Subject: Self-propelled washer for solar panels

Hello,

We supply cleaning contractors with pure-water plants and hoses. They now want a radio-controlled washer that drives over the panels and brushes them wet, so that nobody has to walk on the glass. We expect to sell 300 a year.

It should clean at least 1,000 mm in one pass and travel at 30 m/min or more. Arrays are pitched up to 15°, with 80 mm gaps between tables and 15 mm steps between frames. Average pressure under the running gear must stay below 12 kPa. Two people carry it up, so it may weigh 50 kg at most and needs handholds. It has to lie in a van rack 1,350 mm wide and 950 mm long.

Our plant feeds a 14 mm hose at 3 to 6 bar. We need at least 3 l/min on the glass at 3 bar. The hose drags with up to 50 N, and the operator turns the machine at every row end, so it must not wind up. Work lasts 3 hours on a charge. Our chargers suit 29.6 V batteries (33.6 V full), and batteries are swapped on site with wet gloves.

The machine works in spray, grit and full sun at 35 °C air temperature. The electrics need IP65. If radio or power is lost, it must stop within 1 s and stay where it is. A safety line with a 12 mm bow shackle holds it from behind. A 0.5 m slide onto that line pulls 3,200 N, straight back or up to 35° to one side.

The brush wears, so contractors must be able to reset its height and change it on site with hand tools.

We understand that you have your own machining, sheet-metal and welding shops, and outside suppliers for castings, mouldings, extrusions, rubber, springs, finishing, electronics and standard drive parts.

Please send us a proposal.

Regards,
Product manager, cleaning equipment

# The design

**What the array asks for**

Left and right are as seen from the front. I size the drives at the 50 kg limit, which is 490 N.

- Climbing 15°: 490 × sin 15° = 127 N, plus 50 N of hose and 26 N of brush drag, gives 203 N. The tracks then need a grip of 203/473 = 0.43 on wet glass while the height screw carries the head.
- Carrying: 245 N on each of two handles.
- Safety line: 3,200 N, straight and 35° aside.

**Main choices**

| Question | Taken | Set aside, and why |
|---|---|---|
| Running gear | Two 80 mm tracks, 400 mm between wheel axes | Four 80 mm wheels with 10 mm of contact each: 490 N/3,200 mm² = 153 kPa |
| Brush drive | Motor behind the roller, chain at the left end | Motor in line outside the arm, with its 36 mm shaft in a coupling: 1,371 mm wide, over 1,350 |
| Brush mounting | Hinged head that can ride up | Rigid head: a 15 mm step is forced into the bristles |
| Battery place | Between the tracks | Behind the body: 825 + 240 = 1,065 mm long, over 950 |
| Hose | Swivel on the lid | Fixed tail: one twist for every full turn |

**Tracks that spread the load and cross gaps**

The tread ribs cover 36 mm of every 50 mm. At 50 kg the mean pressure is 490/(2 × 80 × 400 × 0.72) = 10.6 kPa.

The first road roller stands 101 mm behind the idler axis, so the idler is across an 80 mm gap before that roller reaches the edge. The centre of mass, estimated at 368 mm behind the brush, is 42 mm behind that roller.

The belt is T10 on 40-tooth wheels, with a pitch radius of 63.7 mm. Climbing needs 203/2 × 0.0637 = 6.5 N·m a side. Turning on the spot at a friction of 0.5 adds 46 N a track, which makes 9.4 N·m. Each 150 W motor with its 30:1 worm gearbox gives 9.3 N·m continuously and 18 N·m at peak, so a turn on the steepest slope briefly uses the peak. At 100 rpm the speed is 100 × 0.4 = 40 m/min.

At 18 N·m the shaft's 14 mm tail sees about 69 MPa in torsion, taken on the 11 mm round left beside its keyway. A self-aligning bearing in the outer plate supports the far end.

**A roller that follows the glass**

The 140 mm roller has a 30 × 1.5 mm stainless core, 1,090 mm long, which sags about 0.2 mm under the 2.8 kg of core and bristles. Its motor gives 1.8 N·m at 600 rpm, or 26 N at the bristle tips. A 1:1 chain over 161.9 mm centres pulls 1.8/0.0214 = 84 N. Self-aligning bearings accept welding error in the arms.

The head hinges 122 mm behind the brush. Its weight, an estimated 8 N·m, holds a tail up against one hand screw 58 mm behind the hinge, with 138 N. One turn moves the brush 1.25 × 122/58 = 2.6 mm. Stops allow 20 mm each way, and over a step the head lifts off the screw.

**Water through a turning joint**

The hose arm turns on a stainless spindle with two O-rings around a cross port. A 12 mm hose leads on to the spray pipe. Six nozzles at 0.6 l/min give 3.6 l/min at 3 bar. They aim 35° forward, so the glass is wet before the brush arrives.

**A dry box that sheds heat**

Drivers and gearboxes lie against the tub's shaded side walls, which act as heat sinks. Lid and battery door close on standoffs that squeeze 4.76 mm foam to 2.96 mm, or 38%. Screws into the tub have sealing washers. Each track shaft has a lip seal with a V-ring outside it against grit.

**Holding and lifting**

A 19 mm bar ties both inner track plates behind the lid, with a 13 mm eye for the shackle. Pulled straight, its 22 mm waist sees 1,600 N × 60 mm/1,537 mm³ = 62 MPa. If the line also rises 15°, 414 N × 196 mm/1,996 mm³ adds 41 MPa at the eye, which makes about 100 MPa there. The side handles stand over the estimated centre of mass.

**How the pieces are made at 300 a year**

Laser cutting, folding and bar work need no dedicated moulds, which suits this volume.

| Pieces | Material | Process and its demands |
|---|---|---|
| Tub, walls, rim, lid, bridge, door, decks, hood, ribs, guard | Aluminium 5052-H32 | Laser, fold or roll, powder coat; welded where joined for good; constant thickness |
| Shelf, battery cage | Aluminium 5052-H32 | Laser, fold; left bare |
| Track plates, ear plates, head arms, lugs, tether bar | Aluminium 6061-T6 | Laser from plate; accurate holes drilled afterwards |
| Beam, spray pipe, cross bars, tail, height block | Aluminium 6061-T6 | Saw, and drill where needed; stock sections |
| Track wheels | Aluminium 6061-T6 | Saw toothed bar, turn; broach the drive wheels' keyways |
| Housings, caps, hubs, flanges, swivel base, pipe fittings, aluminium spacers | Aluminium 6061-T6 | Turn; drill or mill where needed |
| Shafts, stubs, axles, swivel parts, handle feet | Stainless 304 | Turn; mill or grind where needed |
| Brush core, handles, hose arm, keeper, spring | Stainless 304 | Saw, bend, fold or coil |
| Brush collar | Brass C360 | Turn |
| Road rollers | Acetal | Turn |
| Gaskets, battery pad | Closed-cell foam | Die cut |
| Control board | FR4 | Four-layer board |

**Bought parts and leads**

Motors, gearboxes, drivers, battery, belts, chain, strip brush, bearings, seals, nozzles and switches are bought. Track motor leads stay inside the tub. The brush lead leaves through a sealed plug and, like the water hose, has slack for the head's swing. The lid leads have a spare loop, so the lid can be lifted and unplugged.

**Building it and changing the brush**

The tub is welded first. Drives, inner plates, wheels, tracks and outer plates follow, then the tether bar, electrics, lid, head and battery.

For a new roller, the keeper and both draw screws come out and the idle stub is pulled. The roller then moves 7 mm aside and drops out, while guard and chain stay on. Two wing screws open the battery door.

**Check against the brief**

| Target | Verdict |
|---|---|
| 1,000 mm pass | Met: bristles run the full 1,090 mm core |
| 30 m/min | Met: 40 m/min |
| 15° slope | Torque met, using peak in turns; grip, 0.50 once the brush rests on the glass, to be tested |
| 80 mm gap | Met by geometry on the level: 101 mm. Facing 15° downhill, the centre of mass, estimated at 101 mm above the glass, moves 27 mm forward and stays only 15 mm behind the first roller; to be tested |
| 15 mm step | 22 mm under the tub; brushing just past a step is missed, as worked out below, and to be tested |
| 12 kPa mean | Met on unbroken glass: 10.6 kPa at 50 kg. Across an 80 mm gap only 320 mm of track bear, which makes 13.3 kPa at 50 kg and 11.7 kPa at the estimated 43.8 kg; 12 kPa there allows 45 kg, so the finished machine must be weighed, and lightened if it is above that. Peaks under the rollers to be tested |
| 50 kg, with handholds | Weight met: specified at 40 kg; the pieces add up to an estimated 43.8 kg. Handholds missed: the side handles leave 26 mm for fingers and need the usual 50 mm; as the hose would catch on fixed ones of that height, they must fold down, on hinges that have to be worked out. To be tested with gloves |
| 1,350 × 950 mm | Met: 1,206 × 825 mm |
| 3 l/min at 3 bar | To be tested: 3.6 l/min with 3 bar at the nozzles, so hoses and swivel may take up to 0.9 bar |
| 14 mm hose, up to 6 bar | The arm ends in a tail for 14 mm hose, and the push-in fittings are rated for 10 bar; the 12 mm hose, swivel and welds are to be tested at 6 bar |
| 50 N hose drag, no winding up | About 24 MPa in the arm, which turns freely. The hose beyond it would catch a whip antenna, 186 mm from the swivel, so the antenna is a dome only 15 mm high; its radio range and the turning hose are to be tested |
| 3 h at 29.6 V | 20 Ah/6 A = 3.3 h on estimated current; to be tested |
| IP65; stop within 1 s and hold | To be tested; both tracks have power-off brakes |
| 35 °C and full sun | Missed on a slope in still air: under a yellow lid the tub reaches an estimated 58 °C, and drives slow above 55 °C. The lid is therefore white; a test in the sun has to show whether that is enough |
| 3,200 N safety line | To be drop-tested both ways. Straight, the bar has up to about 100 MPa in bending, but tub, decks and plates are unproven; aside, a corner of a single 6.35 mm ear may yield locally, so a second plate of that thickness is screwed to each ear and takes about half the load; the drops must show whether 12.7 mm is enough |
| Brush height and change by hand tools | Change met: hexagon keys of 2.5 and 5 mm. Height is reset by a hand knob, 2.6 mm a turn and up to 20 mm down; as a step alone can need 25 mm, the range for wear depends on the longer slots described below |
| Battery change with wet gloves | No tools needed: two wing screws and a finger pull; to be tested with gloves |

Other trade-offs remain. There are no edge sensors, so the operator must watch the edges. As the machine could fall on somebody, sensors at both ends of each track must stop it; at the corners they would trip whenever the brush reaches over an edge to clean it. How they tell an edge from an 80 mm gap and still stop the machine in time has to be worked out. After the idler climbs a 15 mm step, the brush briefly stands 15 × 625/400 − 15 = 8 mm off the glass, then 15 × 625/299 − 15 = 16 mm with the first roller up. Facing 15° uphill, the centre of mass moves 27 mm back, just behind the second roller, which makes it 15 × 625/233 − 15 = 25 mm. The height screw must let the head sink that far, with longer slots for that and for wear, and a higher screw block, which the tail would otherwise meet; their sizes, and the slack that the water hose then needs, have to be worked out. The brush then rests on the glass with 8/0.122 = 66 N, and the tracks need a grip of 203/(473 − 66) = 0.50 on the slope; brush drag and grip are to be tested. A second battery put in at once on a hot day may pass 60 °C unless the drives slow, so its protection circuit cuts off there. That would strand the machine on the array, so how far the drives must slow to prevent it has to be worked out before release.

The model that follows doesn't have the edge sensors, the folding handles or the deeper head travel yet. We won't release it before all of them are settled: the sensors and handles before the first trials, the head travel with the help of those trials, which must also bear out the white lid and the low antenna. The doubled ears must pass their drops before the first trials too, as the safety line hangs on them there.

design.py (build123d, millimetres) builds the pieces and their assembly, and ends with product, the parts list, where each made piece names the folder of its shop programs. Its other words: bodies: what moves as one, the first standing still; joins: how the copies of a body hold; joints: a tree, each at 0 in the pose drawn; stops: copies that meet at the end of a range; couples: gears, screws, belts and cables; followers: pushed along until they touch; rolls: how it runs on the floor; springs: their two ends; cables: drawn only; order: each copy with the way it comes from, and how far; show: about six seconds of the product at work; along: threaded on before the wire is fixed; yearly: how many are made in a year; spec: the ratings, loads, sizes and flows of such a product; drives: what moves each axis; tools: tool points with their payload. Part 1 of 4:

FILE: design.py
"""Tracked, radio-controlled solar panel washer: one roller brush under a spray hood, on two rubber tracks."""

import math

from build123d import *


# x runs to the right, y to the rear, z up; the brush turns about y = 0. Outlines of upright plates are (y, z).
X, Y, Z = Vector(1, 0, 0), Vector(0, 1, 0), Vector(0, 0, 1)
SIDES = (-1, 1)  # left, right
UP, DOWN = (Align.CENTER, Align.CENTER, Align.MIN), (Align.CENTER, Align.CENTER, Align.MAX)
SHEET, THICK_SHEET, DOOR_T, PLATE, ARM_T = 1.9, 3.04, 4.76, 6.35, 9.53  # aluminium stock
BEND_R = SHEET  # inside radius of folds
FOLD = BEND_R + SHEET  # outside radius of folds
EDGE = 0.5  # lead-in chamfers
SLIP = 0.01  # off a shaft that a bearing is pushed onto by hand
PITCH = {3: 0.5, 4: 0.7, 5: 0.8, 6: 1, 8: 1.25}
CLEAR = {3: 3.4, 4: 4.5, 5: 5.5, 6: 6.6}
CLINCH_HOLE = {4: 5.4, 6: 8.7}
STANDOFF_HOLE = {3: 4.2, 4: 7.1, 5: 7.1}
BONDED_T, NYLON_T = 1, {4: 0.8, 5: 1}  # sealing washers under the screws that enter the tub
FACE_CORD, FACE_GAP, FACE_STRETCH = 2, 1.55, 0.6  # an O-ring on a step under a flange, squeezed 22%
G18, G18_PITCH = 9.728, 0.907  # G1/8 pipe thread
G14, G14_PITCH = 13.157, 1.337  # G1/4 pipe thread

# Roller brush
BRUSH_D = 140
BRUSH_Z = BRUSH_D / 2  # the bristles just touch the glass
CORE_D, CORE_L = 30, 1090
CORE_WALL = 1.5
COIL_PITCH, COIL_TURNS, TUFTS = 31, 34, 72  # tufts a turn
STRIP_W, STRIP_H, ROOT_H = 5, 3.5, 1.5  # the channel, and the bristles' root in it
END_RING = (CORE_L - STRIP_W) / 2  # a closed turn at each end, crimped on the core
RUN_OUT = (115, 370)  # degrees of that turn that carry bristles
TUFT_LEAN, TUFT_TIP = 9.5, 9  # the bristles splay to 28 mm at their tips
HUB_D, HUB_FLANGE, HUB_PLUG = 34, 3, 32
HUB_SPIGOT = CORE_D - 2 * CORE_WALL - 0.2
BRUSH_END = CORE_L / 2 + HUB_FLANGE
BRUSH_SCREW_X, BRUSH_SCREW_TAP = 519, 12  # cross screws that key the bonded hubs to the core
JOURNAL, BEARING_D, BEARING_W = 15, 35, 14  # 2202-2RS, self-aligning by 1.5 degrees
TONGUE_W, TONGUE_SPAN, TONGUE_L, TONGUE_PLAY, POCKET_DEPTH = 10, 14.6, 6.5, 0.1, 7  # each stub ends in a tongue that drives in a pocket of the hub
DRAW_SCREW_LS, DRAW_TAP, DRAW_SINK = (75, 55), 15, 12  # M6 through each hollow stub, 13 mm into the hub
WEDGE_D, WEDGE_BORE, WEDGE_T = 10.8, 6.5, 1.8  # a DIN 25201 wedge-lock washer under each draw screw
STUB_RIM = 5.5  # round the drive end's washer; it stops on the guard before the tongue can leave its pocket
STUB_COLLAR, STUB_NECK, STUB_GAP = 19, 3, 0.5  # the drive stub stays clear of the hub, and clamps bearing and brass collar
GRIP_D, GRIP_T, GRIP_TOP, GRIP_SINK = 26, 5, 14, 6  # the idle stub floats in its bearing and is pulled by this rim
STUB_RING, STUB_CORD, STUB_GROOVE_D, STUB_GROOVE_W = 12, 1.5, 12.5, 2  # an O-ring on the idle stub takes the bearing's inner ring round with it
STUB_GROOVE = [(side * STUB_GROOVE_W - BEARING_W) / 2 for side in SIDES]
SPACER_D, SPACER_BORE = 20, 15.1
KEY_W, KEY_DEPTH, KEY_TOP, SHORT_KEY, LONG_KEY = 5, 3, 2.3, 20, 40  # DIN 6885

# Bearing housing, shared by the brush and the track drives; z = 0 is the face that seats on the plate
HOUSING_D, HOUSING_FLANGE, HOUSING_BOSS, HOUSING_NOSE = 66, 4, 41, 8.5
HOUSING_PILOT, HOUSING_END = 43, 12
HOUSING_LIP, HOUSING_LIP_BORE, HOUSING_PCD, HOUSING_SINK = 3, 29, 53, 9
PILOT_PLAY = 0.2  # of a pilot in a laser-cut hole
SEAT_FLOOR = HOUSING_LIP - HOUSING_NOSE
SEAT_TOP = SEAT_FLOOR + BEARING_W
BORE_GROOVE_D, BORE_GROOVE_W, SHAFT_GROOVE_D, SHAFT_GROOVE_W = 37, 1.6, 14.3, 1.1  # DIN 472 and DIN 471
CAP_D, CAP_T, CAP_RECESS = 64, 10, 7

# Head frame
ARM_X, ARM_R, ARM_RISE = 564.5, 35, 20  # inner face, nose radius, slope in degrees
CHAIN_PITCH, CHAIN_LINKS, SPROCKET_TEETH = 9.525, 48, 14  # 06B-1
ARM_L = (CHAIN_LINKS - SPROCKET_TEETH) / 2 * CHAIN_PITCH  # brush to motor
ARM_WAY = Vector(0, 1, 0).rotate(Axis.X, ARM_RISE)
ARM_UP = Vector(0, 0, 1).rotate(Axis.X, ARM_RISE)
MOTOR_Y, MOTOR_Z = ARM_L * ARM_WAY.Y, BRUSH_Z + ARM_L * ARM_WAY.Z
MOTOR_D, MOTOR_PILOT, MOTOR_PILOT_L, MOTOR_PCD, MOTOR_SHAFT, MOTOR_SHAFT_L = 60, 40, 3, 52, 14, 36  # 60 mm planetary gearhead
MOTOR_SLIDE, MOTOR_POCKET, MOTOR_PASS = 4, MOTOR_PILOT_L + 0.5, 20  # slots tension the chain
GEARHEAD_L, BRUSH_MOTOR_L = 52, 100
SPROCKET_L, SPROCKET_T, SPROCKET_HUB, CHAIN_ROLLER = 25, 5.3, 31, 6.35
SPROCKET_PCD = CHAIN_PITCH / math.sin(math.pi / SPROCKET_TEETH)
STUB_X = ARM_X + SEAT_TOP  # outer face of the brush bearings
STUB_SHOULDERS = (BRUSH_END + STUB_GAP - STUB_X, BRUSH_END - STUB_X)  # of the drive stub and the idle stub
SPROCKET_X = STUB_X + STUB_NECK + SPROCKET_L / 2
CHAIN_X = SPROCKET_X + (SPROCKET_L - SPROCKET_T) / 2
COLLAR_L = ARM_X + SEAT_FLOOR - BRUSH_END
KEEPER_GAP, KEEPER_W, KEEPER_TIP, KEEPER_WEB, KEEPER_HEEL = 2.5, 22, -3, 27, 50  # a strap on the idle arm shuts in stub and draw screw
KEEPER_H = STUB_X + GRIP_TOP + WEDGE_T + KEEPER_GAP + SHEET - ARM_X - ARM_T
KEEPER_SCREWS = [(KEEPER_HEEL - 8, side * 5.5) for side in SIDES]
GUARD_W, GUARD_SEAM = 36, 0.2
DRAIN_D, DRAIN_AT = 5, 10  # under the guard's nose
GUARD_SCREWS = [Vector(30.5, 0).rotate(Axis.Z, a) + Vector(u, 0) for u, a in ((0, 110), (0, -110), (ARM_L, 75), (ARM_L, -75))]
PIPE_D, PIPE_Y, PIPE_Z, HOOD_L = 25, -82, 150, 1154
PIPE_WALL, PIPE_CAP_PLUG, INLET_HOLE, PORT_DEPTH = 4, 6, 10, 10
PIPE_CAP_D, PIPE_CAP_T, PIPE_CAP_CHAMFER = 26, 3, 1.5
PIPE_CAP_SPIGOT = PIPE_D - 2 * PIPE_WALL - 0.3
NOZZLES, NOZZLE_PITCH, NOZZLE_TILT = 6, 205, 35  # they aim ahead of the brush
NOZZLE_XS = [(k - (NOZZLES - 1) / 2) * NOZZLE_PITCH for k in range(NOZZLES)]
NOZZLE_WAY = Vector(0, 0, -1).rotate(Axis.X, -NOZZLE_TILT)
BOSS_D, BOSS_FOOT, BOSS_TOP = 20, 4, 29.5  # heights above the pipe's axis
BEAD_D, BEAD_CREST, BEAD_TOE = 23, 13, 16  # the weld bead round its foot is turned on the boss
ELBOW_RISE, ELBOW_REACH, PUSH_IN_L, HOSE_D = 17, 20, 26, 12
BEAM, BEAM_WALL, BEAM_R, BEAM_Y, BEAM_Z = 40, 3, 3, 94, 112  # box tube
VENT_D, VENT_AT = 10, Vector(BEAM_Y, BEAM_Z - BRUSH_Z - 11).rotate(Axis.Z, -ARM_RISE)  # vents and drains the beam into the guard
HOOD_RISE, HOOD_RIDGE_Y = 10, 38
HOOD_FALL, HOOD_LAP, HOOD_BEND_R, HOOD_NOTCH = 30, 12, 3, 66  # the rear slope comes down on the beam, between the arms
HOOD_FRONT = Vector(PIPE_Y, PIPE_Z) + Vector(0, PIPE_D / 2 + SHEET).rotate(Axis.Z, HOOD_RISE)
HOOD_RIDGE = HOOD_FRONT + Vector(1, math.tan(math.radians(HOOD_RISE))) * (HOOD_RIDGE_Y - HOOD_FRONT.X)
HOOD_REAR = HOOD_RIDGE + Vector(1, -math.tan(math.radians(HOOD_FALL))) * (BEAM_Y + BEAM / 2 + SHEET - HOOD_RIDGE_Y)
HOOD_LINE = [HOOD_FRONT, HOOD_RIDGE, HOOD_REAR, Vector(HOOD_REAR.X, BEAM_Z + BEAM / 2 - HOOD_LAP)]
HOOD_HANDLE = HOOD_RIDGE + Vector(41, 0).rotate(Axis.Z, -HOOD_FALL)
HOOD_NORMAL = Vector(0, 0, 1).rotate(Axis.X, -HOOD_FALL)
RIB_XS, RIB_NOSE, RIB_LOW = (-552, -184, 184, 552), 20, 152
HANDLE_ROD, HANDLE_SPAN, HANDLE_H, HANDLE_R = 9, 120, 35, 11
FOOT_D, FOOT_TOP, FOOT_H = 15, 11.5, 9
HANDLE_TAP, FOOT_FLOOR = 11, 1.5

# Head mount: the head swings on two shoulder screws. Its weight holds its tail up against one height screw, and it rides up freely over a step
PIVOT_Y, PIVOT_Z, PIVOT_D, PIVOT_L, BUSH_D = 122, 52, 10, 10, 12  # below the arms, so that a reamer passes through both lugs
LIMIT_R, LIMIT_LEAN, HEAD_SWING, LIMIT_SLOT = 47, 23, 9.5, 10.4  # a shoulder screw in an arc slot allows 20 mm each way at the brush
LIMIT = Vector(PIVOT_Y, PIVOT_Z) + Vector(0, LIMIT_R).rotate(Axis.Z, -LIMIT_LEAN)
LUG_GAP = 1.5  # beside the bush's flange it leaves 0.5 for the weldment's error
LUG_BACK = [(119, 117), (152, 114), (166, 88), (136, 36), (106, 36)]
HEIGHT_X, HEIGHT_Y, HEIGHT_SCREW_D, HEIGHT_SCREW_L = 355, 180, 8, 60  # outside the right track; a turn moves the brush 2.6 mm
TAIL_W, TAIL_FRONT, TAIL_REAR, TAIL_TOP = 20, 78, 196, BEAM_Z - BEAM / 2 - 6  # square bar, below its lug's weld bead
TAIL_SCREWS = [(y, TAIL_TOP - TAIL_W / 2) for y in (88, 118)]  # the tail is unscrewed to change the right track, and the head stays on
TAIL_LUG_REAR, TAIL_LUG_TOP = 128, 112
BLOCK_W, BLOCK_L, BLOCK_H, BLOCK_Z, BLOCK_SCREWS = 30, 40, 16, 108, 26
SPRING_WIRE, SPRING_D, SPRING_COILS, SPRING_FREE = 1.4, 12.5, 10, 45  # under the knob, it keeps the setting by friction
SPRING_L = TAIL_TOP + HEIGHT_SCREW_L - BLOCK_Z - BLOCK_H / 2

# Body
LID_W, LID_FRONT, LID_Z, LID_SKIRT = 400, 150, 204, 22
LID_L = 526
BODY_Y = LID_FRONT + LID_L / 2
TUB_W, TUB_L, TUB_Z, RIM_W = LID_W - 8, LID_L - 8, 22, 24
TUB_FRONT, TUB_REAR = BODY_Y - TUB_L / 2, BODY_Y + TUB_L / 2
COVER_POST, COVER_POST_HOLE = 6, 8  # lid and door are screwed down on standoffs that pass through their gaskets
GASKET_T, GASKET_GAP = 4.76, COVER_POST - THICK_SHEET  # foam, free and squeezed by 38%
LID_GASKET_SINK, DOOR_GASKET_SINK = 0.9, 0.3  # into the face that they stick to: gaskets are drawn at their free thickness
RIM_Z = LID_Z - SHEET - GASKET_GAP - THICK_SHEET
WALL_X = TUB_W / 2 - SHEET  # inner face
LID_SCREW_IN, LID_SCREW_PITCH = 14, 225  # three along each side, and one in the middle of each end
LID_SCREWS = [*[(side * (TUB_W / 2 - LID_SCREW_IN), BODY_Y + k * LID_SCREW_PITCH) for side in SIDES for k in (-1, 0, 1)],
              (0, TUB_FRONT + LID_SCREW_IN), (0, TUB_REAR - LID_SCREW_IN)]
BRIDGE_L, BRIDGE_W, BRIDGE_H = 336, 96, 30  # channel under the swivel
PANEL_Y, ANTENNA_Y = 220, 198  # main switch and battery gauge; the antenna's centre stands outside the hose boom's circle, and the boom passes above its dome
SWITCH_X, SWITCH_D, GAUGE_X, GAUGE_D, ANTENNA_X, ANTENNA_STUD = -148, 25, -75, 29, 148, 16
PANEL_PLAY = 0.3
ANTENNA_D, ANTENNA_H, ANTENNA_TAIL = 44, 15, 14  # a low dome, which the turning hose cannot catch
SOCKET_X, SOCKET_Z, SOCKET_D = -120, 160, 21  # head connector in the front wall
STOP_X, REAR_ROW_Z, STOP_D = 150, 154, 22  # stop button in the rear wall
BREATHER_X, BREATHER_D = -STOP_X, 12  # membrane vent in the rear wall

# Battery and electrics
VOLTS = 29.6  # eight lithium cells in series
SHELF_Z, SHELF_FRONT, SHELF_REAR, SHELF_W = 38, 182, 630, 244
RAMP_FLAT, RAMP_L, RAMP_FALL = 4, 12, 20  # the shelf's rear edge is folded down to lead the battery in
SHELF_TOP, SHELF_TAP = SHELF_Z + SHEET, 8  # blind standoffs keep the floor closed
BATTERY_W, BATTERY_L, BATTERY_H, BATTERY_Y = 190, 240, 85, 427  # y of its front face
CAGE_Y, CAGE_PLAY, CAGE_FOOT, CAGE_FLAP = 420, 1, 22, 50
AIRING_W, AIRING_L, AIRING_Y = 130, 150, 532  # windows under and over the battery
CAGE_SCREWS = [(side * 109, y) for side in SIDES for y in (450, 615)]
SHELF_SCREWS = [(side * 70, 198) for side in SIDES]
DOCK_Z, DOCK_W, DOCK_H, DOCK_NOSE, DOCK_SCREWS = 102, 36, 16, 17, 52  # blind-mate battery socket
DOCK_POLES, DOCK_PIN, DOCK_PIN_L, DOCK_BARREL = 18, 6, 27, 13
HATCH_W, HATCH_SILL, HATCH_TOP = BATTERY_W + 3, SHELF_TOP - 0.4, SHELF_TOP + BATTERY_H + CAGE_PLAY
HATCH_H = HATCH_TOP - HATCH_SILL
HATCH_KEY_X, HATCH_KEY_W, HATCH_KEY_H, HATCH_KEY_PLAY = 70, 8, 5, 2  # a tooth in the hatch and a groove in the pack let it in one way only
DOOR_Z, DOOR_W, DOOR_H, DOOR_SCREWS = HATCH_SILL + HATCH_H / 2, 240, 114, 218
DOOR_GASKET_W, DOOR_GASKET_H = 234, 102
PAD_W, PAD_H, PAD_T = 80, 20, 10  # holds the battery on its socket
DRIVER_L, DRIVER_W, DRIVER_H, DRIVER_SCREWS, DRIVER_PLUGS = 96, 62, 38, 86, 26
DRIVERS = [(-1, 380, Y), (1, 380, Y), (-1, 262, -Y)]  # left track, right track, brush: side, y, and the way to its motor plug
DRIVER_Z, DRIVER_STUD, DRIVER_STUD_L = 120, 4, 12  # the drivers lie on the shaded side walls, which are their heat sinks, on flush clinch studs
BOARD_L, BOARD_W, BOARD_T, BOARD_Y, BOARD_Z = 150, 110, 1.6, 275, SHELF_Z + 10
BOARD_HOLES = [(a * (BOARD_L / 2 - 5), b * (BOARD_W / 2 - 5)) for a in SIDES for b in SIDES]
BATTERY_PLUG, BATTERY_PLUG_PITCH, BATTERY_PLUG_PIN = (59, 37), 11, 6  # places of the connectors on the board
POWER_PLUGS = [(-57, 46), (-57, 32), (-57, 18)]  # to the three drivers
SIGNAL_PLUGS = [(-55, -2), (55, -2), (-55, -16)]  # to the three drivers
SMALL_PLUGS = [(-55, -47), (-40, -47), (-55, -31), (55, -16)]  # main switch, gauge, two brakes
STOP_PLUG = (55, 12)
SPARE_LOOP_YS = (198, 174)  # of the leads to the lid
AERIAL_PLUG, MAIN_FUSE = (55, -40), (30, 36)
FUSE_PITCH, CLIP_LEG, CLIP_LEG_PITCH = 16.3, 1.8, 4  # a MAXI blade fuse, ISO 8820-3, stands in two four-legged 50 A clips
FUSE_CLIPS = [(MAIN_FUSE[0] + side * FUSE_PITCH / 2, MAIN_FUSE[1]) for side in SIDES]
CONTACTOR, CONTACTOR_PITCH, CONTACTOR_BLADE = (0, 37), 17, (1.3, 6.8)
BOARD_DRILLS = [(BATTERY_PLUG_PIN, [BATTERY_PLUG], BATTERY_PLUG_PITCH, 1), (1.8, POWER_PLUGS, 5, 1), (1.7, [AERIAL_PLUG], 5.08, 2),
                (CLIP_LEG, FUSE_CLIPS, CLIP_LEG_PITCH, 2)]  # hole, plugs, pin pitch, rows

# Tracks
FRAME_X, FRAME_SPAN = TUB_W / 2 + PLATE, 130  # between the two plates of a side
OUTER_X, TRACK_X = FRAME_X + FRAME_SPAN, FRAME_X + FRAME_SPAN / 2
TRACK_W, TRACK_PITCH, TRACK_TEETH, WHEEL_TEETH, TREAD_PADS = 80, 10, 120, 40, 24  # T10 belt
WHEEL_Z, IDLER_Y = 75, 225
WHEELBASE = (TRACK_TEETH - WHEEL_TEETH) * TRACK_PITCH / 2
DRIVE_Y = IDLER_Y + WHEELBASE
PITCH_R = WHEEL_TEETH * TRACK_PITCH / (2 * math.pi)
LAND, TOOTH_H, GUIDE_W, GUIDE_H = 1, 2.5, 6, 5  # land inside the cords, teeth, guide rib
WHEEL_R, WHEEL_GAP = 62.6, (6.4, 3.9, 2.7)  # solid T10 toothed bar; its tooth gap: mouth, floor, depth
WHEEL_RIM_R, WHEEL_HUB_D, WHEEL_WEB, DISH_FILLET = 55, 42, 8, 3  # dished on both faces
IDLER_BEARING_D, IDLER_BEARING_W = 32, 9  # 6002-2RS
GUIDE_GROOVE_W, GUIDE_GROOVE_R, IDLER_BORE, IDLER_SEAT = 8, 57.2, 25, IDLER_BEARING_D - 0.02  # the seat is a press fit
ROLLER_D, ROLLER_BORE, ROLLER_GROOVE_D, ROLLER_EDGE = 45, 22, 38, 1
AXLE_D, SMALL_BEARING_D, SMALL_BEARING_W, SLEEVE_D, SLEEVE_BORE = 10, 26, 8, 14, 10.2  # 6000-2RS C3
ROLLER_SEAT = SMALL_BEARING_D - 0.22  # a press fit in acetal that still grips hot and wet
ROLLER_SWELL, ROLLER_SHRINK = 0.6, 0.4  # end room for the acetal roller: hot and wet, and in frost
SLEEVE_L = (FRAME_SPAN - TRACK_W) / 2 - ROLLER_SWELL
AXLE_FOOT, AXLE_FLATS, SPIGOT_L = 15, 10, 6  # the foot's two flats key each axle in the inner plate; dowels go as deep
AXLE_SHOULDER = -TRACK_W / 2 - 0.05
ROLLER_SPACER_L, ROLLER_SPACER_BORE = TRACK_W - 2 * SMALL_BEARING_W - ROLLER_SHRINK, 11  # between the inner rings
ROLLER_Z = WHEEL_Z - PITCH_R + LAND + TOOTH_H + ROLLER_D / 2
ROLLER_YS = [IDLER_Y + WHEELBASE / 2 + 66 * (k - 1.5) for k in range(4)]
END_TAP = 14  # M6 in the ends of axles and bars
IDLER_FLATS, IDLER_FLATS_L = 10, 5.8  # both ends of the idler's axle slide in the plates' slots on two flats, and cannot turn
IDLER_TAP, TENSION_SPAN, TENSION_L = 11.5, 99, 100
TAKE_UP, SLACKEN = 6, 20  # the idler's travel; the guide rib passes over both wheels at 15.5 back
NUT_SLOT_W, NUT_SEAT = 10.2, 5  # a lock nut lies captive behind each end of the idler's axle
BAR_W, BAR_H, BAR_SCREW_DROP, BAR_TAP = 12, 22, 16, 9.5
DOWEL_D, DOWEL_RISE, DOWEL_SEAT, DOWEL_HOLE = 4, 9, 3.98, 4.1  # above each end screw of a bar: pressed in the bar, sliding in the plates
THRUST_Y = IDLER_Y + 91  # the bar that the tension bolts push on
DECK_Z, DECK_Y, DECK_SCREW_XS = 180, 462, (216, 284)
HANDLE_X, HANDLE_Y = 315, 368  # over the centre of mass
DECK_FRONT, DECK_SKIRT, DECK_LIP, DECK_PLAY = 224, 28, 16, 0.4  # the skirt is screwed to the outer plate and takes the handle's pull
DECK_REAR, APRON_Z = 710, 48  # an apron comes down behind the track, and keeps a slack line and the hose off the tread
DECK_NOTCH_X, DECK_NOTCH_Y, DECK_NOTCH_Z = FRAME_X + PLATE + 1.5, 666, 146  # for the inner plate's doubled ear
FRAME_REAR = DECK_REAR - SHEET - 0.6  # both plates stand behind the apron and back it
DECK_IN, DECK_OUT = TUB_W / 2 + 1, OUTER_X + PLATE + SHEET
BAR_YS, BAR_TOP = (DECK_Y - 130, DECK_Y + 130), DECK_Z - SHEET
AXLE_SCREWS = [(y, ROLLER_Z) for y in ROLLER_YS]
BAR_SCREWS = [(THRUST_Y, WHEEL_Z), *[(y, BAR_TOP - BAR_SCREW_DROP) for y in BAR_YS]]
DOWELS = [(y, z + DOWEL_RISE) for y, z in BAR_SCREWS]
PYLON_TOP = BAR_TOP - 2.5  # clear of the deck's fold
FRAME_FOOT = [(290, TUB_Z), (600, TUB_Z), (FRAME_REAR, APRON_Z)]
FRAME_TOP = [(BAR_YS[1] - 12, PYLON_TOP), (550, 96), (372, 96), (BAR_YS[0] + 12, PYLON_TOP), (BAR_YS[0] - 12, PYLON_TOP), (290, 96)]  # two pylons
FRAME_HEEL = [(FRAME_REAR, 110), (BAR_YS[1] + 12, PYLON_TOP)]
FRAME_NOSE = [(236, 96), (204, 128), (156, 128), (156, 100), (200, 57)]  # carries the height screw
TETHER_T, TETHER_Z, TETHER_FRONT, EAR_REAR = 19.05, 194, 678, 718  # a bar ties both inner plates, above decks, battery door and stop button
FRAME_EAR = [(FRAME_REAR, DECK_NOTCH_Z + 4), (EAR_REAR, 170), (EAR_REAR, LID_Z), (TETHER_FRONT, LID_Z), (TETHER_FRONT, PYLON_TOP)]  # carries that bar behind the lid
TETHER_Y, TETHER_D, TETHER_SINK = 708, 13, 15  # its central eye takes the upright pin of the safety line's 12 mm bow shackle
TETHER_BACK = [(TUB_W / 2, EAR_REAR), (186, EAR_REAR), (166, 700), (136, 700), (110, 718), (16, 724)]  # (x, y); the stop button stands proud of its waist
TETHER_SCREWS, TETHER_TAP = [(y, TETHER_Z) for y in (TETHER_FRONT + 10, EAR_REAR - 10)], 16  # M6
EAR_FRONT, EAR_FOOT = 640, 118  # a second plate doubles each ear and its root, above the seal flange
EAR_SCREWS = [(654, 161), (654, 132), (693, 132)]  # M6, tapped in the inner plate
FRAME_HORN = [(185, 96), (160, 110), (128, 110), (128, 84), (106, 66), (106, 36), (200, 52)]  # carries the head
FRAME_WINDOWS = [(447, 67, 216, 30)]  # y, z, length, height
PYLON_HOLE_Z, PYLON_HOLE = 126, 28
GEARBOX_W, GEARBOX_PILOT, GEARBOX_PCD, GEARBOX_BORE, WORM_RISE = 58, 55, 65, 14, 30  # size 030 worm gearbox
TRACK_MOTOR, TRACK_MOTOR_AT, TRACK_MOTOR_L, BRAKE_L = 57, 55, 95, 32
GAP_PAD_L, GAP_PAD_W, GAP_PAD_T = 90, 40, 0.75  # squeezed by a third, it leads a track motor's heat into the wall
GEARBOX_X = WALL_X - GEARBOX_W / 2
SEAL_FLANGE_D, SEAL_FLANGE_T, SEAL_RING, SEAL_RELIEF = 79, 14, 73, 2  # it stands on the tub's wall, in a bore of the inner plate
SEAL_LAND, SEAL_D, SEAL_W, SEAL_LIP_BORE, SEAL_FLOOR = 20, 35, 7, 22, 11  # the seal is pressed in from the dry side, its sprung lip toward the water
V_RING_H, V_RING_W = 4, 6  # V-20A as fitted: it turns with the shaft, wipes the flange's face and throws off grit
V_RING_GRIP = 0.4  # its 18 mm bore is stretched onto the shaft, and drawn this far into it
SEAL_SPIGOT, SEAL_SPIGOT_L, SEAL_SPIGOT_EDGE, SEAL_RECESS = 58, 1.6, 0.3, GEARBOX_PILOT + 0.05  # reaches through the wall and centres on the gearbox's pilot
WHEEL_X = TRACK_X - TRACK_W / 2  # inner face of the wheels
SHAFT_TAIL, SHAFT_NECK, SHAFT_TIP, SHAFT_PLAY, SEAL_LEAD, SEAL_LEAD_L = 94, 30, 3, 0.03, 1, 2.7
SHAFT_SEAT = OUTER_X + SEAT_FLOOR - WHEEL_X  # where the outboard bearing begins
WHEEL_SPACER_L = SHAFT_SEAT - TRACK_W - 0.1

# Water swivel; heights above the lid
SWIVEL_Y, SWIVEL_FLANGE_D, SWIVEL_FLANGE_T, SWIVEL_BOSS_D, SWIVEL_BOSS_H, SWIVEL_PCD = 310, 96, 7, 48, 32, 72
OUTLET_Z, OUTLET_FLAT, SWIVEL_EDGE = 19, 22, 1
WATERWAY, OUTLET_WAY, RISER_DEPTH, SWIVEL_RING = 6, 8, 19, 82
SWIVEL_HEX, SPINDLE_HEX_H, SWIVEL_CAP_H, SWIVEL_D, SWIVEL_L = 22, 14, 13, 25, 40
SWIVEL_JOURNAL, SPINDLE_STUB, CAP_THREAD, CAP_STUB = 15, 12, 8, 11  # G1/4 and M8 studs
SPINDLE_D, RISER_TAP, SPINDLE_TAP, SPINDLE_TAP_RUN = SWIVEL_JOURNAL - 0.05, SPINDLE_STUB + 2, CAP_STUB + 2, 2 * PITCH[CAP_THREAD]
SPINDLE_RELIEF, SPINDLE_NECK, CAP_NECK, SPINDLE_LEAD = 2, 11.2, 6.2, 0.8  # thread reliefs and chamfers
SWIVEL_BORE, SWIVEL_BUSH_D, SWIVEL_BUSH_L, RING_CORD, RING_GROOVE_D, RING_GROOVE_W, RING_AT = 15.5, 17, 8, 1.5, 17.4, 2, 10
SPINDLE_TOP = SPINDLE_HEX_H + SWIVEL_L + 2.4  # two bush flanges and end play
SWIVEL_Z = LID_Z + SWIVEL_BOSS_H + SPINDLE_HEX_H + 1  # underside of the turning sleeve
SWIVEL_PORT = 16
SPINDLE_PORT = SPINDLE_HEX_H + 1 + SWIVEL_PORT
SLEEVE_GROOVES = [(z - w / 2, z + w / 2) for z, w in ((RING_AT, RING_GROOVE_W), (SWIVEL_PORT, WATERWAY), (SWIVEL_L - RING_AT, RING_GROOVE_W))]
CAP_CROWN = [(SWIVEL_HEX / 2 - 0.2, SWIVEL_CAP_H), (SWIVEL_HEX / 2 + 1.8, SWIVEL_CAP_H - 1)]
BOOM_D, BOOM_WALL, BOOM_R, BOOM_RISE, BOOM_DROOP, BOOM_TURN = 16, 2.5, 32, 45, 15, 106
BOOM_NOTCH, BOOM_RUNS, BOOM_THREAD, BARB_L = 13, (34, 86), 12, 26  # with its tail the boom reaches 169 mm, and the antenna stands at 186
BOOM_START = Vector(SWIVEL_D / 2, 0) - Vector(BOOM_NOTCH, 0).rotate(Axis.Z, BOOM_RISE)


# ---------------------------------------------------------------- shared features

def rod(d, z0, z1, mode=Mode.ADD):
    """A cylinder on the z axis of the current places."""
    with Locations((0, 0, z0)):
        Cylinder(d / 2, z1 - z0, align=UP, mode=mode)


def bore(d, z0, z1):
    rod(d, z0, z1, Mode.SUBTRACT)


def block(x0, x1, y0, y1, z0, z1, mode=Mode.ADD):
    with Locations(((x0 + x1) / 2, (y0 + y1) / 2, (z0 + z1) / 2)):
        Box(x1 - x0, y1 - y0, z1 - z0, mode=mode)


def tapped(d, depth, pitch=None, beyond=None):
    """A blind tapped hole going down from the current places, with its tap drill running on."""
    pitch = pitch or PITCH[d]
    bore(d, -depth, 0)
    bore(round(d - pitch, 1), -depth - (beyond or 3 * pitch), 0)


def rims(builder, d, *heights):
    """The circular edges of diameter d round the z axis at those heights."""
    circles = builder.edges().filter_by(GeomType.CIRCLE)
    return [e for e in circles if abs(2 * e.radius - d) < 0.005 and any((e.arc_center - Vector(0, 0, z)).length < 0.005 for z in heights)]


def keyway(d, z, length):
    """A closed DIN 6885 keyway on the +x side of a shaft."""
    with BuildSketch(Plane.YZ.offset(d / 2 - KEY_DEPTH), mode=Mode.PRIVATE) as slot:
        with Locations((0, z)):
            SlotOverall(length, KEY_W, rotation=90)
    extrude(slot.sketch, amount=KEY_DEPTH + 1, mode=Mode.SUBTRACT)


def hexagon(across_flats, z0, z1, mode=Mode.ADD):
    with BuildSketch(Plane.XY.offset(z0), mode=Mode.PRIVATE) as section:
        RegularPolygon(across_flats / 2, 6, major_radius=False)
    extrude(section.sketch, amount=z1 - z0, mode=mode)


def turned(*corners, mode=Mode.ADD):
    """Revolves the (r, z) corners about z."""
    with BuildSketch(Plane.XZ, mode=Mode.PRIVATE) as section:
        Polygon(*corners, align=None)
    revolve(section.sketch, axis=Axis.Z, mode=mode)


def back_of(line):
    """The other face of a folded sheet whose metal lies to the right of line."""
    line = [Vector(p) for p in line]
    normals = [(b - a).normalized().rotate(Axis.Z, -90) for a, b in zip(line, line[1:])]
    return [p + (m + n) * (SHEET / (1 + m.dot(n))) for p, m, n in zip(line, normals[:1] + normals, normals + normals[-1:])]


def folded(line, radius=BEND_R):
    """The section of that sheet, with its bends."""
    face, back = [Vector(p) for p in line], back_of(line)
    with BuildSketch(mode=Mode.PRIVATE) as section:
        Polygon(*face, *back[::-1], align=None)
        for k in range(1, len(face) - 1):
            turns_right = (face[k] - face[k - 1]).cross(face[k + 1] - face[k]).Z < 0
            outer, inner = (face[k], back[k]) if turns_right else (back[k], face[k])
            fillet(section.vertices().sort_by_distance(outer)[0], radius + SHEET)
            fillet(section.vertices().sort_by_distance(inner)[0], radius)
    return section.sketch


def facing(at, way, x_way=None):
    """A place whose z axis points that way."""
    return Location(Plane(origin=at, z_dir=way, x_dir=x_way))


def bolt_circle(pcd, count=4, start=45):
    return [Pos(Vector(pcd / 2, 0).rotate(Axis.Z, start + 360 * k / count)) for k in range(count)]


def ring_step(ring, outside):
    """The step for a face O-ring, in a flange that seats on z = 0."""
    r = (ring + FACE_STRETCH) / 2
    turned((r, 0), (outside, 0), (outside, FACE_GAP), (r, FACE_GAP), mode=Mode.SUBTRACT)


def plain_ring(outside, inside, length, edge=0.3):
    with BuildPart() as ring:
        rod(outside, 0, length)
        bore(inside, 0, length)
        if edge:
            chamfer(ring.edges().filter_by(GeomType.CIRCLE), edge)
    return ring.part


# ---------------------------------------------------------------- head frame, one weldment

def make_hood():
    with BuildPart() as hood:
        extrude(folded(HOOD_LINE, HOOD_BEND_R), amount=HOOD_L / 2, both=True)
        with BuildSketch(Plane(HOOD_FRONT, x_dir=(0, 0, 1), z_dir=Vector(0, 1).rotate(Axis.Z, HOOD_RISE))):
            SlotOverall(BEAD_D + 6, BEAD_D + 1, rotation=90)  # notch round the inlet boss
        with BuildSketch(Plane(HOOD_HANDLE, x_dir=(0, 0, 1), z_dir=Vector(0, 1).rotate(Axis.Z, -HOOD_FALL))):
            with GridLocations(HANDLE_SPAN, 0, 2, 1):
                Circle(CLEAR[5] / 2)
        extrude(amount=-SHEET, mode=Mode.SUBTRACT)
        with BuildSketch(Plane(HOOD_RIDGE, x_dir=Vector(1, 0).rotate(Axis.Z, -HOOD_FALL), z_dir=Vector(0, 1).rotate(Axis.Z, -HOOD_FALL))):
            with Locations((HOOD_NOTCH, 0)), GridLocations(0, HOOD_L, 1, 2):
                Rectangle(BEAM * 2, HOOD_L - 2 * ARM_X + 1, align=(Align.MIN, Align.CENTER))  # notches for the arms
        extrude(amount=-BEAM * 2, mode=Mode.SUBTRACT)
    return hood.part


def make_hood_rib():
    front, ridge, rear, _ = back_of(HOOD_LINE)
    nose = front + Vector(RIB_NOSE, 0).rotate(Axis.Z, HOOD_RISE)
    beam_top = BEAM_Z + BEAM / 2
    with BuildPart() as rib:
        with BuildSketch() as outline:
            Polygon(nose, ridge, rear, (rear.X, beam_top), (BEAM_Y - BEAM / 2, beam_top), (HOOD_RIDGE_Y, RIB_LOW), (nose.X, RIB_LOW), align=None)
            fillet([outline.vertices().sort_by_distance(p)[0] for p in (ridge, rear, (HOOD_RIDGE_Y, RIB_LOW), (nose.X, RIB_LOW))], 2 * HOOD_BEND_R)
        extrude(amount=THICK_SHEET)
    return rib.part


def make_cross_beam():
    with BuildPart() as beam:
        with BuildSketch():
            RectangleRounded(BEAM, BEAM, BEAM_R)
            Rectangle(BEAM - 2 * BEAM_WALL, BEAM - 2 * BEAM_WALL, mode=Mode.SUBTRACT)
        extrude(amount=ARM_X, both=True)
    return beam.part


def make_spray_pipe():
    with BuildPart() as pipe:
        with Locations(Rot(0, 90, 0)):
            rod(PIPE_D, -HOOD_L / 2, HOOD_L / 2)
            bore(PIPE_D - 2 * PIPE_WALL, -HOOD_L / 2, HOOD_L / 2)
        bore(INLET_HOLE, 0, PIPE_D)
        with Locations(*[facing((x, 0, 0), NOZZLE_WAY) for x in NOZZLE_XS]):
            bore(G18, 0, PIPE_D)  # nozzle ports, G1/8
    return pipe.part


def make_pipe_cap():
    with BuildPart() as cap:
        rod(PIPE_CAP_D, 0, PIPE_CAP_T)
        rod(PIPE_CAP_SPIGOT, -PIPE_CAP_PLUG, 0)
        chamfer(rims(cap, PIPE_CAP_D, PIPE_CAP_T), PIPE_CAP_CHAMFER)
        chamfer(rims(cap, PIPE_CAP_SPIGOT, -PIPE_CAP_PLUG), EDGE)
        bore(G18, -PIPE_CAP_PLUG, PIPE_CAP_T)  # flushing port, G1/8
    return cap.part


def make_inlet_boss():
    with BuildPart() as boss:
        rod(BOSS_D, BOSS_FOOT, BOSS_TOP)
        turned((0, BOSS_FOOT), (BEAD_D / 2, BOSS_FOOT), (BEAD_D / 2, BEAD_CREST), (BOSS_D / 2, BEAD_TOE), (0, BEAD_TOE))
        chamfer(rims(boss, BOSS_D, BOSS_TOP), EDGE)
        with Locations((0, 0, BOSS_TOP)):
            tapped(G14, PORT_DEPTH, G14_PITCH, beyond=BOSS_TOP)  # G1/4
        Cylinder(PIPE_D / 2, 2 * BOSS_D, rotation=(0, 90, 0), mode=Mode.SUBTRACT)  # saddle on the pipe
    return boss.part


def housing_screw_places(capped):
    """Four for the housing, and two between them for its cap."""
    return bolt_circle(HOUSING_PCD) + (bolt_circle(HOUSING_PCD, 2, 0) if capped else [])


def housing_holes(capped):
    Circle(HOUSING_PILOT / 2, mode=Mode.SUBTRACT)
    with Locations(*housing_screw_places(capped)):
        Circle(4 / 2, mode=Mode.SUBTRACT)  # M4


def head_arm(driven):
    with BuildPart() as arm:
        with BuildSketch():
            with Locations((ARM_L / 2, 0)):
                SlotCenterToCenter(ARM_L, 2 * ARM_R)
            housing_holes(capped=False)
            if driven:
                with Locations((ARM_L, 0)):
                    SlotCenterToCenter(MOTOR_SLIDE, MOTOR_PASS, mode=Mode.SUBTRACT)
                    with PolarLocations(MOTOR_PCD / 2, 4, 45, rotate=False):
                        SlotCenterToCenter(MOTOR_SLIDE, CLEAR[5], mode=Mode.SUBTRACT)
                with Locations(*GUARD_SCREWS):
                    Circle(3 / 2, mode=Mode.SUBTRACT)  # M3
                with Locations(VENT_AT):
                    Circle(VENT_D / 2, mode=Mode.SUBTRACT)
            else:
                with Locations(*KEEPER_SCREWS):
                    Circle(4 / 2, mode=Mode.SUBTRACT)  # M4
        extrude(amount=ARM_T)
        if driven:
            with BuildSketch(Plane.XY.offset(ARM_T)), Locations((ARM_L, 0)):
                SlotCenterToCenter(MOTOR_SLIDE, MOTOR_PILOT + PILOT_PLAY)  # the gearhead's pilot slides in it
            extrude(amount=-MOTOR_POCKET, mode=Mode.SUBTRACT)
    return arm.part


def make_drive_arm():
    return head_arm(driven=True)


def make_idle_arm():
    return head_arm(driven=False)


def make_head_lug():
    rear, bottom = BEAM_Y + BEAM / 2, BEAM_Z - BEAM / 2
    with BuildPart() as lug:
        with BuildSketch() as outline:
            Polygon((rear - BEAM + 4, bottom), (rear, bottom), (rear, LUG_BACK[0][1]), *LUG_BACK, align=None)
            fillet([outline.vertices().sort_by_distance(p)[0] for p in LUG_BACK[1:]], 10)
            with Locations((PIVOT_Y, PIVOT_Z)):
                Circle(BUSH_D / 2, mode=Mode.SUBTRACT)
            swing = HEAD_SWING - math.degrees((LIMIT_SLOT - PIVOT_D) / 2 / LIMIT_R)  # the slot's ends stop on the shoulder screw
            with BuildLine(mode=Mode.PRIVATE) as path:
                CenterArc((PIVOT_Y, PIVOT_Z), LIMIT_R, 90 - LIMIT_LEAN - swing, 2 * swing)
            SlotArc(path.edge(), LIMIT_SLOT, mode=Mode.SUBTRACT)
        extrude(amount=PLATE)
    return lug.part


def make_tail_lug():
    rear, bottom, foot = BEAM_Y + BEAM / 2, BEAM_Z - BEAM / 2, TAIL_TOP - TAIL_W
    back = [(TAIL_LUG_REAR, TAIL_LUG_TOP), (TAIL_LUG_REAR, foot), (TAIL_FRONT, foot)]
    with BuildPart() as lug:
        with BuildSketch() as outline:
            Polygon((TAIL_FRONT, bottom), (rear, bottom), (rear, TAIL_LUG_TOP), *back, align=None)
            fillet([outline.vertices().sort_by_distance(p)[0] for p in back], 8)
            with Locations(*TAIL_SCREWS):
                Circle(6 / 2, mode=Mode.SUBTRACT)  # M6
        extrude(amount=ARM_T)
    return lug.part


def make_head_tail():
    with BuildPart() as tail:
        Box(TAIL_W, TAIL_W, TAIL_REAR - TAIL_FRONT, align=UP)
        with Locations(*[facing((0, 0, y - TAIL_FRONT), X) for y, _ in TAIL_SCREWS]):
            bore(CLEAR[6], -TAIL_W, TAIL_W)
    return tail.part


def make_height_block():
    """Its face z = 0 lies on the outer plate; +y is up."""
    with BuildPart() as nut:
        Box(BLOCK_L, BLOCK_H, BLOCK_W, align=UP)
        with Locations(facing((0, 0, HEIGHT_X - OUTER_X - PLATE), Y)):
            bore(HEIGHT_SCREW_D, -BLOCK_H, BLOCK_H)  # M8
        with Locations(FLIP), GridLocations(BLOCK_SCREWS, 0, 2, 1):
            tapped(6, END_TAP)
    return nut.part


def make_height_spring():
    return plain_ring(SPRING_D, SPRING_D - 2 * SPRING_WIRE, SPRING_L, 0)


def make_guard_band():
    with BuildPart() as band:
        with BuildSketch():
            with Locations((ARM_L / 2, 0)):
                SlotCenterToCenter(ARM_L, 2 * ARM_R)
                SlotCenterToCenter(ARM_L, 2 * (ARM_R - SHEET), mode=Mode.SUBTRACT)
            with Locations((ARM_L / 2, -ARM_R)):
                Rectangle(GUARD_SEAM, 4 * SHEET, mode=Mode.SUBTRACT)  # butt seam, welded
        extrude(amount=GUARD_W - SHEET)
        with Locations(facing((DRAIN_AT, -ARM_R, GUARD_W / 2), (0, 1, 0))):
            bore(DRAIN_D, 0, SHEET)
    return band.part


def make_guard_face():
    with BuildPart() as face:
        with BuildSketch():
            with Locations((ARM_L / 2, 0)):
                SlotCenterToCenter(ARM_L, 2 * ARM_R)
            with Locations(*GUARD_SCREWS):
                Circle(CLEAR[3] / 2, mode=Mode.SUBTRACT)
            Circle(DRAW_SINK / 2, mode=Mode.SUBTRACT)  # the roller's draw screw comes out through it
        extrude(amount=SHEET)
    return face.part


def make_handle():
    half, top = HANDLE_SPAN / 2, HANDLE_H - HANDLE_ROD / 2 - FOOT_FLOOR
    with BuildPart() as handle:
        with BuildLine(Plane.XZ):
            FilletPolyline((-half, 0), (-half, top), (half, top), (half, 0), radius=HANDLE_R)
        with BuildSketch():
            with Locations((-half, 0)):
                Circle(HANDLE_ROD / 2)
        sweep()
        with Locations(FLIP), GridLocations(HANDLE_SPAN, 0, 2, 1):
            tapped(5, HANDLE_TAP)
    return handle.part


def make_handle_foot():
    with BuildPart() as foot:
        Cone(FOOT_D / 2, FOOT_TOP / 2, FOOT_H, align=UP)
        bore(HANDLE_ROD + 0.2, FOOT_FLOOR, FOOT_H)
        bore(CLEAR[5], 0, FOOT_FLOOR)
    return foot.part


# ---------------------------------------------------------------- brush and its bearings

def make_brush_core():
    with BuildPart() as core:
        rod(CORE_D, -CORE_L / 2, CORE_L / 2)
        bore(CORE_D - 2 * CORE_WALL, -CORE_L / 2, CORE_L / 2)
        with Locations(*[facing((0, 0, side * BRUSH_SCREW_X), (-1, 0, 0)) for side in SIDES]):
            bore(CLEAR[5], 0, CORE_D)
    return core.part


def make_brush_hub():
    floor = HUB_FLANGE - POCKET_DEPTH
    with BuildPart() as hub:
        rod(HUB_D, 0, HUB_FLANGE)
        rod(HUB_SPIGOT, -HUB_PLUG, 0)
        chamfer(rims(hub, HUB_D, HUB_FLANGE) + rims(hub, HUB_SPIGOT, -HUB_PLUG), EDGE)
        with BuildSketch(Plane.XY.offset(floor)):
            SlotOverall(TONGUE_SPAN + TONGUE_PLAY, TONGUE_W + TONGUE_PLAY)
        extrude(amount=POCKET_DEPTH, mode=Mode.SUBTRACT)
        with Locations((0, 0, floor)):
            tapped(6, DRAW_TAP)
        with Locations(facing((-HUB_SPIGOT / 2, 0, BRUSH_SCREW_X - CORE_L / 2), -X)):
            tapped(5, BRUSH_SCREW_TAP)
    return hub.part

def helical_band(radius, height):
    """One right-handed turn of the strip; the strip is one length, drawn turn by turn"""
    with BuildPart(mode=Mode.PRIVATE) as turn:
        with BuildLine():
            Helix(COIL_PITCH, COIL_PITCH * 0.999, radius)
        with BuildSketch(Plane.XZ):
            with Locations((radius + height / 2, 0)):
                Rectangle(height, STRIP_W)
        sweep(is_frenet=True)
    return turn.part


def wound(coil, ring):
    """The turns along the core, and the closed ring at each end."""
    turns = [coil.solid().moved(Pos(0, 0, COIL_PITCH * (k - COIL_TURNS / 2))) for k in range(COIL_TURNS)]
    return Part(Compound(turns + [ring.solid().moved(Rot(0, turn, 0) * Pos(0, 0, END_RING)) for turn in (180, 0)]).wrapped)


def make_brush_strip():
    return wound(helical_band(CORE_D / 2, STRIP_H), Pos(0, 0, -STRIP_W / 2) * plain_ring(CORE_D + 2 * STRIP_H, CORE_D, STRIP_W, 0))


def tuft(lean):
    with BuildPart(mode=Mode.PRIVATE) as bundle:
        for r, z, wide in ((CORE_D / 2 + STRIP_H + ROOT_H / 2, 0, STRIP_W - 1), (BRUSH_D / 2 - 0.05, lean, TUFT_TIP)):
            with BuildSketch(Plane.YZ.offset(r)):
                with Locations((0, z)):
                    Rectangle(0.85 * 2 * math.pi * r / TUFTS, wide)
        loft(ruled=True)
    return bundle.part


def make_bristles():
    root, tufts = CORE_D / 2 + STRIP_H, [tuft(lean * TUFT_LEAN) for lean in (-1, 0, 1, 0.3, 1.3)]
    steps = [(k, (k + 0.5) / TUFTS) for k in range(TUFTS)]
    with BuildPart() as turn:
        add([helical_band(root, ROOT_H), *[Pos(0, 0, COIL_PITCH * t) * Rot(0, 0, 360 * t) * tufts[k % 3] for k, t in steps]])
    with BuildPart() as ring:
        rod(2 * (root + ROOT_H), -STRIP_W / 2, STRIP_W / 2)
        bore(2 * root, -STRIP_W / 2, STRIP_W / 2)
        add([Rot(0, 0, 360 * t) * tufts[3 + k % 2] for k, t in steps if (360 * t - RUN_OUT[0]) % 360 < RUN_OUT[1] - RUN_OUT[0]])
    return wound(turn.part, ring.part)


def stub_shaft(shoulder):
    """z = 0 is the bearing's outer face; the journal is pushed through it by hand, and the tongue enters the roller."""
    with BuildPart(mode=Mode.PRIVATE) as stub:
        with BuildSketch(Plane.XY.offset(shoulder)):
            SlotOverall(TONGUE_SPAN, TONGUE_W)
        extrude(amount=-TONGUE_L)
        chamfer(stub.edges().group_by(Axis.Z)[0], EDGE)
        rod(JOURNAL - SLIP, shoulder, 0)
    return stub.part


def make_drive_stub():
    end = STUB_NECK + SPROCKET_L + STUB_RIM
    with BuildPart() as stub:
        add(stub_shaft(STUB_SHOULDERS[0]))
        rod(STUB_COLLAR, 0, STUB_NECK)
        rod(JOURNAL - SHAFT_PLAY, STUB_NECK, end)
        chamfer(rims(stub, JOURNAL - SHAFT_PLAY, end), EDGE)
        keyway(JOURNAL, SPROCKET_X - STUB_X, SHORT_KEY)
        bore(CLEAR[6], STUB_SHOULDERS[0] - TONGUE_L, end)
        bore(DRAW_SINK, end - STUB_RIM, end)
    return stub.part


def make_idle_stub():
    with BuildPart() as stub:
        add(stub_shaft(STUB_SHOULDERS[1]))
        bore(JOURNAL, *STUB_GROOVE)
        rod(STUB_GROOVE_D, *STUB_GROOVE)
        rod(JOURNAL - SLIP, 0, GRIP_TOP)
        rod(GRIP_D, GRIP_TOP - GRIP_T, GRIP_TOP)
        chamfer(rims(stub, GRIP_D, GRIP_TOP - GRIP_T, GRIP_TOP), EDGE)
        bore(CLEAR[6], STUB_SHOULDERS[1] - TONGUE_L, GRIP_TOP)
        bore(DRAW_SINK, GRIP_TOP - GRIP_SINK, GRIP_TOP)
    return stub.part


def make_stub_keeper():
    """Its foot lies on z = 0, and x runs up the arm from the brush axis."""
    with BuildPart() as keeper:
        with BuildSketch(Plane.XZ):
            add(folded([(KEEPER_TIP, KEEPER_H), (KEEPER_WEB, KEEPER_H), (KEEPER_WEB, SHEET), (KEEPER_HEEL, SHEET)]))
        extrude(amount=KEEPER_W / 2, both=True)
        corners = keeper.edges().filter_by(Axis.Z).group_by(Axis.X)
        fillet(corners[0] + corners[-1], 4)
        with Locations(*KEEPER_SCREWS):
            bore(CLEAR[4], 0, SHEET)
    return keeper.part


def make_brush_collar():
    return plain_ring(SPACER_D, SPACER_BORE, COLLAR_L)


def make_bearing_housing():
    pilot = HOUSING_PILOT - PILOT_PLAY
    with BuildPart() as housing:
        rod(HOUSING_BOSS, -HOUSING_NOSE, -HOUSING_FLANGE)
        rod(HOUSING_D, -HOUSING_FLANGE, 0)
        rod(pilot, 0, HOUSING_END)
        bore(HOUSING_LIP_BORE, -HOUSING_NOSE, SEAT_FLOOR)
        bore(BEARING_D, SEAT_FLOOR, HOUSING_END)
        chamfer(rims(housing, pilot, HOUSING_END) + rims(housing, BEARING_D, HOUSING_END), EDGE)
        chamfer(rims(housing, HOUSING_BOSS, -HOUSING_NOSE) + rims(housing, HOUSING_D, -HOUSING_FLANGE), EDGE)
        bore(BORE_GROOVE_D, SEAT_TOP, SEAT_TOP + BORE_GROOVE_W)
        with Locations(facing((0, 0, -HOUSING_FLANGE), (0, 0, -1), (1, 0, 0))), PolarLocations(HOUSING_PCD / 2, 4, 45):
            CounterSinkHole(CLEAR[4] / 2, HOUSING_SINK / 2, HOUSING_FLANGE, 90)
    return housing.part


def make_bearing_cap():
    with BuildPart() as cap:
        rod(CAP_D, 0, CAP_T)
        bore(HOUSING_PILOT, 0, CAP_RECESS)
        chamfer(rims(cap, CAP_D, CAP_T) + rims(cap, HOUSING_PILOT, 0), EDGE)
        with PolarLocations(HOUSING_PCD / 2, 2):
            bore(CLEAR[4], 0, CAP_T)
    return cap.part


# ---------------------------------------------------------------- body

def make_tub():
    """Floor and both sides in one channel; the sketch is (x, z), and the length runs to the front."""
    with BuildPart() as tub:
        extrude(folded([(TUB_W / 2, RIM_Z), (TUB_W / 2, TUB_Z), (-TUB_W / 2, TUB_Z), (-TUB_W / 2, RIM_Z)]), amount=TUB_L / 2, both=True)
        with BuildSketch(Plane((0, 0, BODY_Y), x_dir=(0, 0, -1), z_dir=(1, 0, 0))):  # both sides, in (y, z)
            with Locations(*AXLE_SCREWS, *BAR_SCREWS):
                Circle(CLEAR[6] / 2)
            gearbox_holes()
        extrude(amount=TUB_W, both=True, mode=Mode.SUBTRACT)
        with Locations(*[facing((x, TUB_Z, BODY_Y - y), (0, 1, 0)) for x, y in CAGE_SCREWS + SHELF_SCREWS]):
            bore(STANDOFF_HOLE[4], 0, SHEET)
        with Locations(*[outward(side, WALL_X, DRIVER_Z, BODY_Y - y + end * DRIVER_SCREWS / 2) for side, y, _ in DRIVERS for end in SIDES]):
            bore(DRIVER_STUD, 0, SHEET)
    return tub.part


def gearbox_holes():
    with Locations((DRIVE_Y, WHEEL_Z)):
        Circle((SEAL_SPIGOT + PILOT_PLAY) / 2)
        with PolarLocations(0, 2, 45, 180):
            SlotCenterToCenter(GEARBOX_PCD, CLEAR[6])  # notches for the four screws


def wall_outline(sketch):
    with Locations((0, (TUB_Z + SHEET + RIM_Z) / 2)):
        Rectangle(2 * WALL_X, RIM_Z - TUB_Z - SHEET)
    fillet(sketch.vertices().group_by(Axis.Y)[0], BEND_R)


def make_front_wall():
    with BuildPart() as wall:
        with BuildSketch() as outline:
            wall_outline(outline)
            with Locations((SOCKET_X, SOCKET_Z)):
                Circle((SOCKET_D + PANEL_PLAY) / 2, mode=Mode.SUBTRACT)
        extrude(amount=SHEET)
    return wall.part


def make_rear_wall():
    with BuildPart() as wall:
        with BuildSketch() as outline:
            wall_outline(outline)
            with Locations((0, DOOR_Z)):
                RectangleRounded(HATCH_W, HATCH_H, 4, mode=Mode.SUBTRACT)
                with GridLocations(DOOR_SCREWS, 0, 2, 1):
                    Circle(STANDOFF_HOLE[5] / 2, mode=Mode.SUBTRACT)
            with Locations((HATCH_KEY_X, HATCH_TOP)):
                RectangleRounded(HATCH_KEY_W, 2 * HATCH_KEY_H, 2)
            for x, d in ((STOP_X, STOP_D), (BREATHER_X, BREATHER_D)):
                with Locations((x, REAR_ROW_Z)):
                    Circle((d + PANEL_PLAY) / 2, mode=Mode.SUBTRACT)
        extrude(amount=THICK_SHEET)
    return wall.part


def rim_frame(inset, hole, thick):
    with BuildPart() as frame:
        with BuildSketch():
            with Locations((0, BODY_Y)):
                RectangleRounded(TUB_W - 2 * inset, TUB_L - 2 * inset, 1)
                RectangleRounded(TUB_W - 2 * RIM_W, TUB_L - 2 * RIM_W, 6, mode=Mode.SUBTRACT)
            with Locations(*LID_SCREWS):
                Circle(hole / 2, mode=Mode.SUBTRACT)
        extrude(amount=thick)
    return frame.part


def make_rim():
    return rim_frame(0, STANDOFF_HOLE[4], THICK_SHEET)


def make_lid_gasket():
    return rim_frame(2, COVER_POST_HOLE, GASKET_T)


def make_lid():
    """A shallow pan, open downward; its top is z = 0."""
    x, y, relief = LID_W / 2, LID_L / 2, FOLD + 1
    with BuildPart() as lid:
        Box(LID_W, LID_L, LID_SKIRT, align=DOWN)
        fillet(lid.edges().group_by(Axis.Z)[-1], FOLD)
        with BuildPart(mode=Mode.SUBTRACT) as room:
            block(SHEET - x, x - SHEET, SHEET - y, y - SHEET, -LID_SKIRT, -SHEET)
            fillet(room.edges().group_by(Axis.Z)[-1], BEND_R)
        with GridLocations(LID_W, LID_L, 2, 2):
            Box(2 * relief, 2 * relief, 2 * relief, mode=Mode.SUBTRACT)  # corner reliefs
        with GridLocations(LID_W, LID_L - 2 * SHEET - 0.2, 2, 2):
            Box(4 * SHEET, 0.2, LID_SKIRT, align=DOWN, mode=Mode.SUBTRACT)  # corner seams
        with BuildSketch():
            with Locations((0, -BODY_Y)):
                with Locations(*LID_SCREWS):
                    Circle(CLEAR[4] / 2)
                with Locations((0, SWIVEL_Y)), PolarLocations(SWIVEL_PCD / 2, 6):
                    Circle(CLEAR[6] / 2)
                for at, d in (((SWITCH_X, PANEL_Y), SWITCH_D), ((GAUGE_X, PANEL_Y), GAUGE_D), ((ANTENNA_X, ANTENNA_Y), ANTENNA_STUD)):
                    with Locations(at):
                        Circle((d + PANEL_PLAY) / 2)
        extrude(amount=-SHEET, mode=Mode.SUBTRACT)
    return lid.part


def make_lid_bridge():
    with BuildPart() as bridge:
        with BuildSketch(Plane.YZ):
            add(folded([(-BRIDGE_W / 2, -BRIDGE_H), (-BRIDGE_W / 2, 0), (BRIDGE_W / 2, 0), (BRIDGE_W / 2, -BRIDGE_H)]))
        extrude(amount=BRIDGE_L / 2, both=True)
        with PolarLocations(SWIVEL_PCD / 2, 6):
            bore(CLINCH_HOLE[6], -SHEET, 0)
    return bridge.part


def track_deck(side):
    """Cover over a track; its top is z = 0, and x counts from the robot's middle."""
    front, rear, relief = DECK_FRONT - DECK_Y, DECK_REAR - DECK_Y, FOLD + 1
    with BuildPart() as deck:
        with BuildSketch(Plane.YZ.offset(DECK_IN)):
            add(folded([(front, -DECK_LIP), (front, 0), (rear, 0), (rear, APRON_Z - DECK_Z)]))
        extrude(amount=DECK_OUT - relief - DECK_IN)
        fillet(deck.edges().filter_by(Axis.Y).group_by(Axis.Z)[0], 5)
        with BuildSketch(Plane.XZ.offset(relief - rear)):
            add(folded([(DECK_IN, 0), (DECK_OUT, 0), (DECK_OUT, -DECK_SKIRT)]))
        extrude(amount=rear - front - 2 * relief)
        block(0, DECK_NOTCH_X, DECK_NOTCH_Y - DECK_Y, rear, DECK_NOTCH_Z - DECK_Z, 0, Mode.SUBTRACT)
        with Locations(*[(x, y - DECK_Y) for x in DECK_SCREW_XS for y in BAR_YS]):
            bore(CLEAR[4] + DECK_PLAY, -SHEET, 0)
        with Locations(*[facing((DECK_OUT, y - DECK_Y, z - DECK_Z), X) for y, z in BAR_SCREWS[1:]]):
            bore(CLEAR[6] + DECK_PLAY, -SHEET, 0)
        with Locations((HANDLE_X, HANDLE_Y - DECK_Y)), GridLocations(0, HANDLE_SPAN, 1, 2):
            bore(CLEAR[5], -SHEET, 0)
        if side < 0:
            mirror(about=Plane.YZ, mode=Mode.REPLACE)
    return deck.part


def make_left_deck():
    return track_deck(-1)


def make_right_deck():
    return track_deck(1)
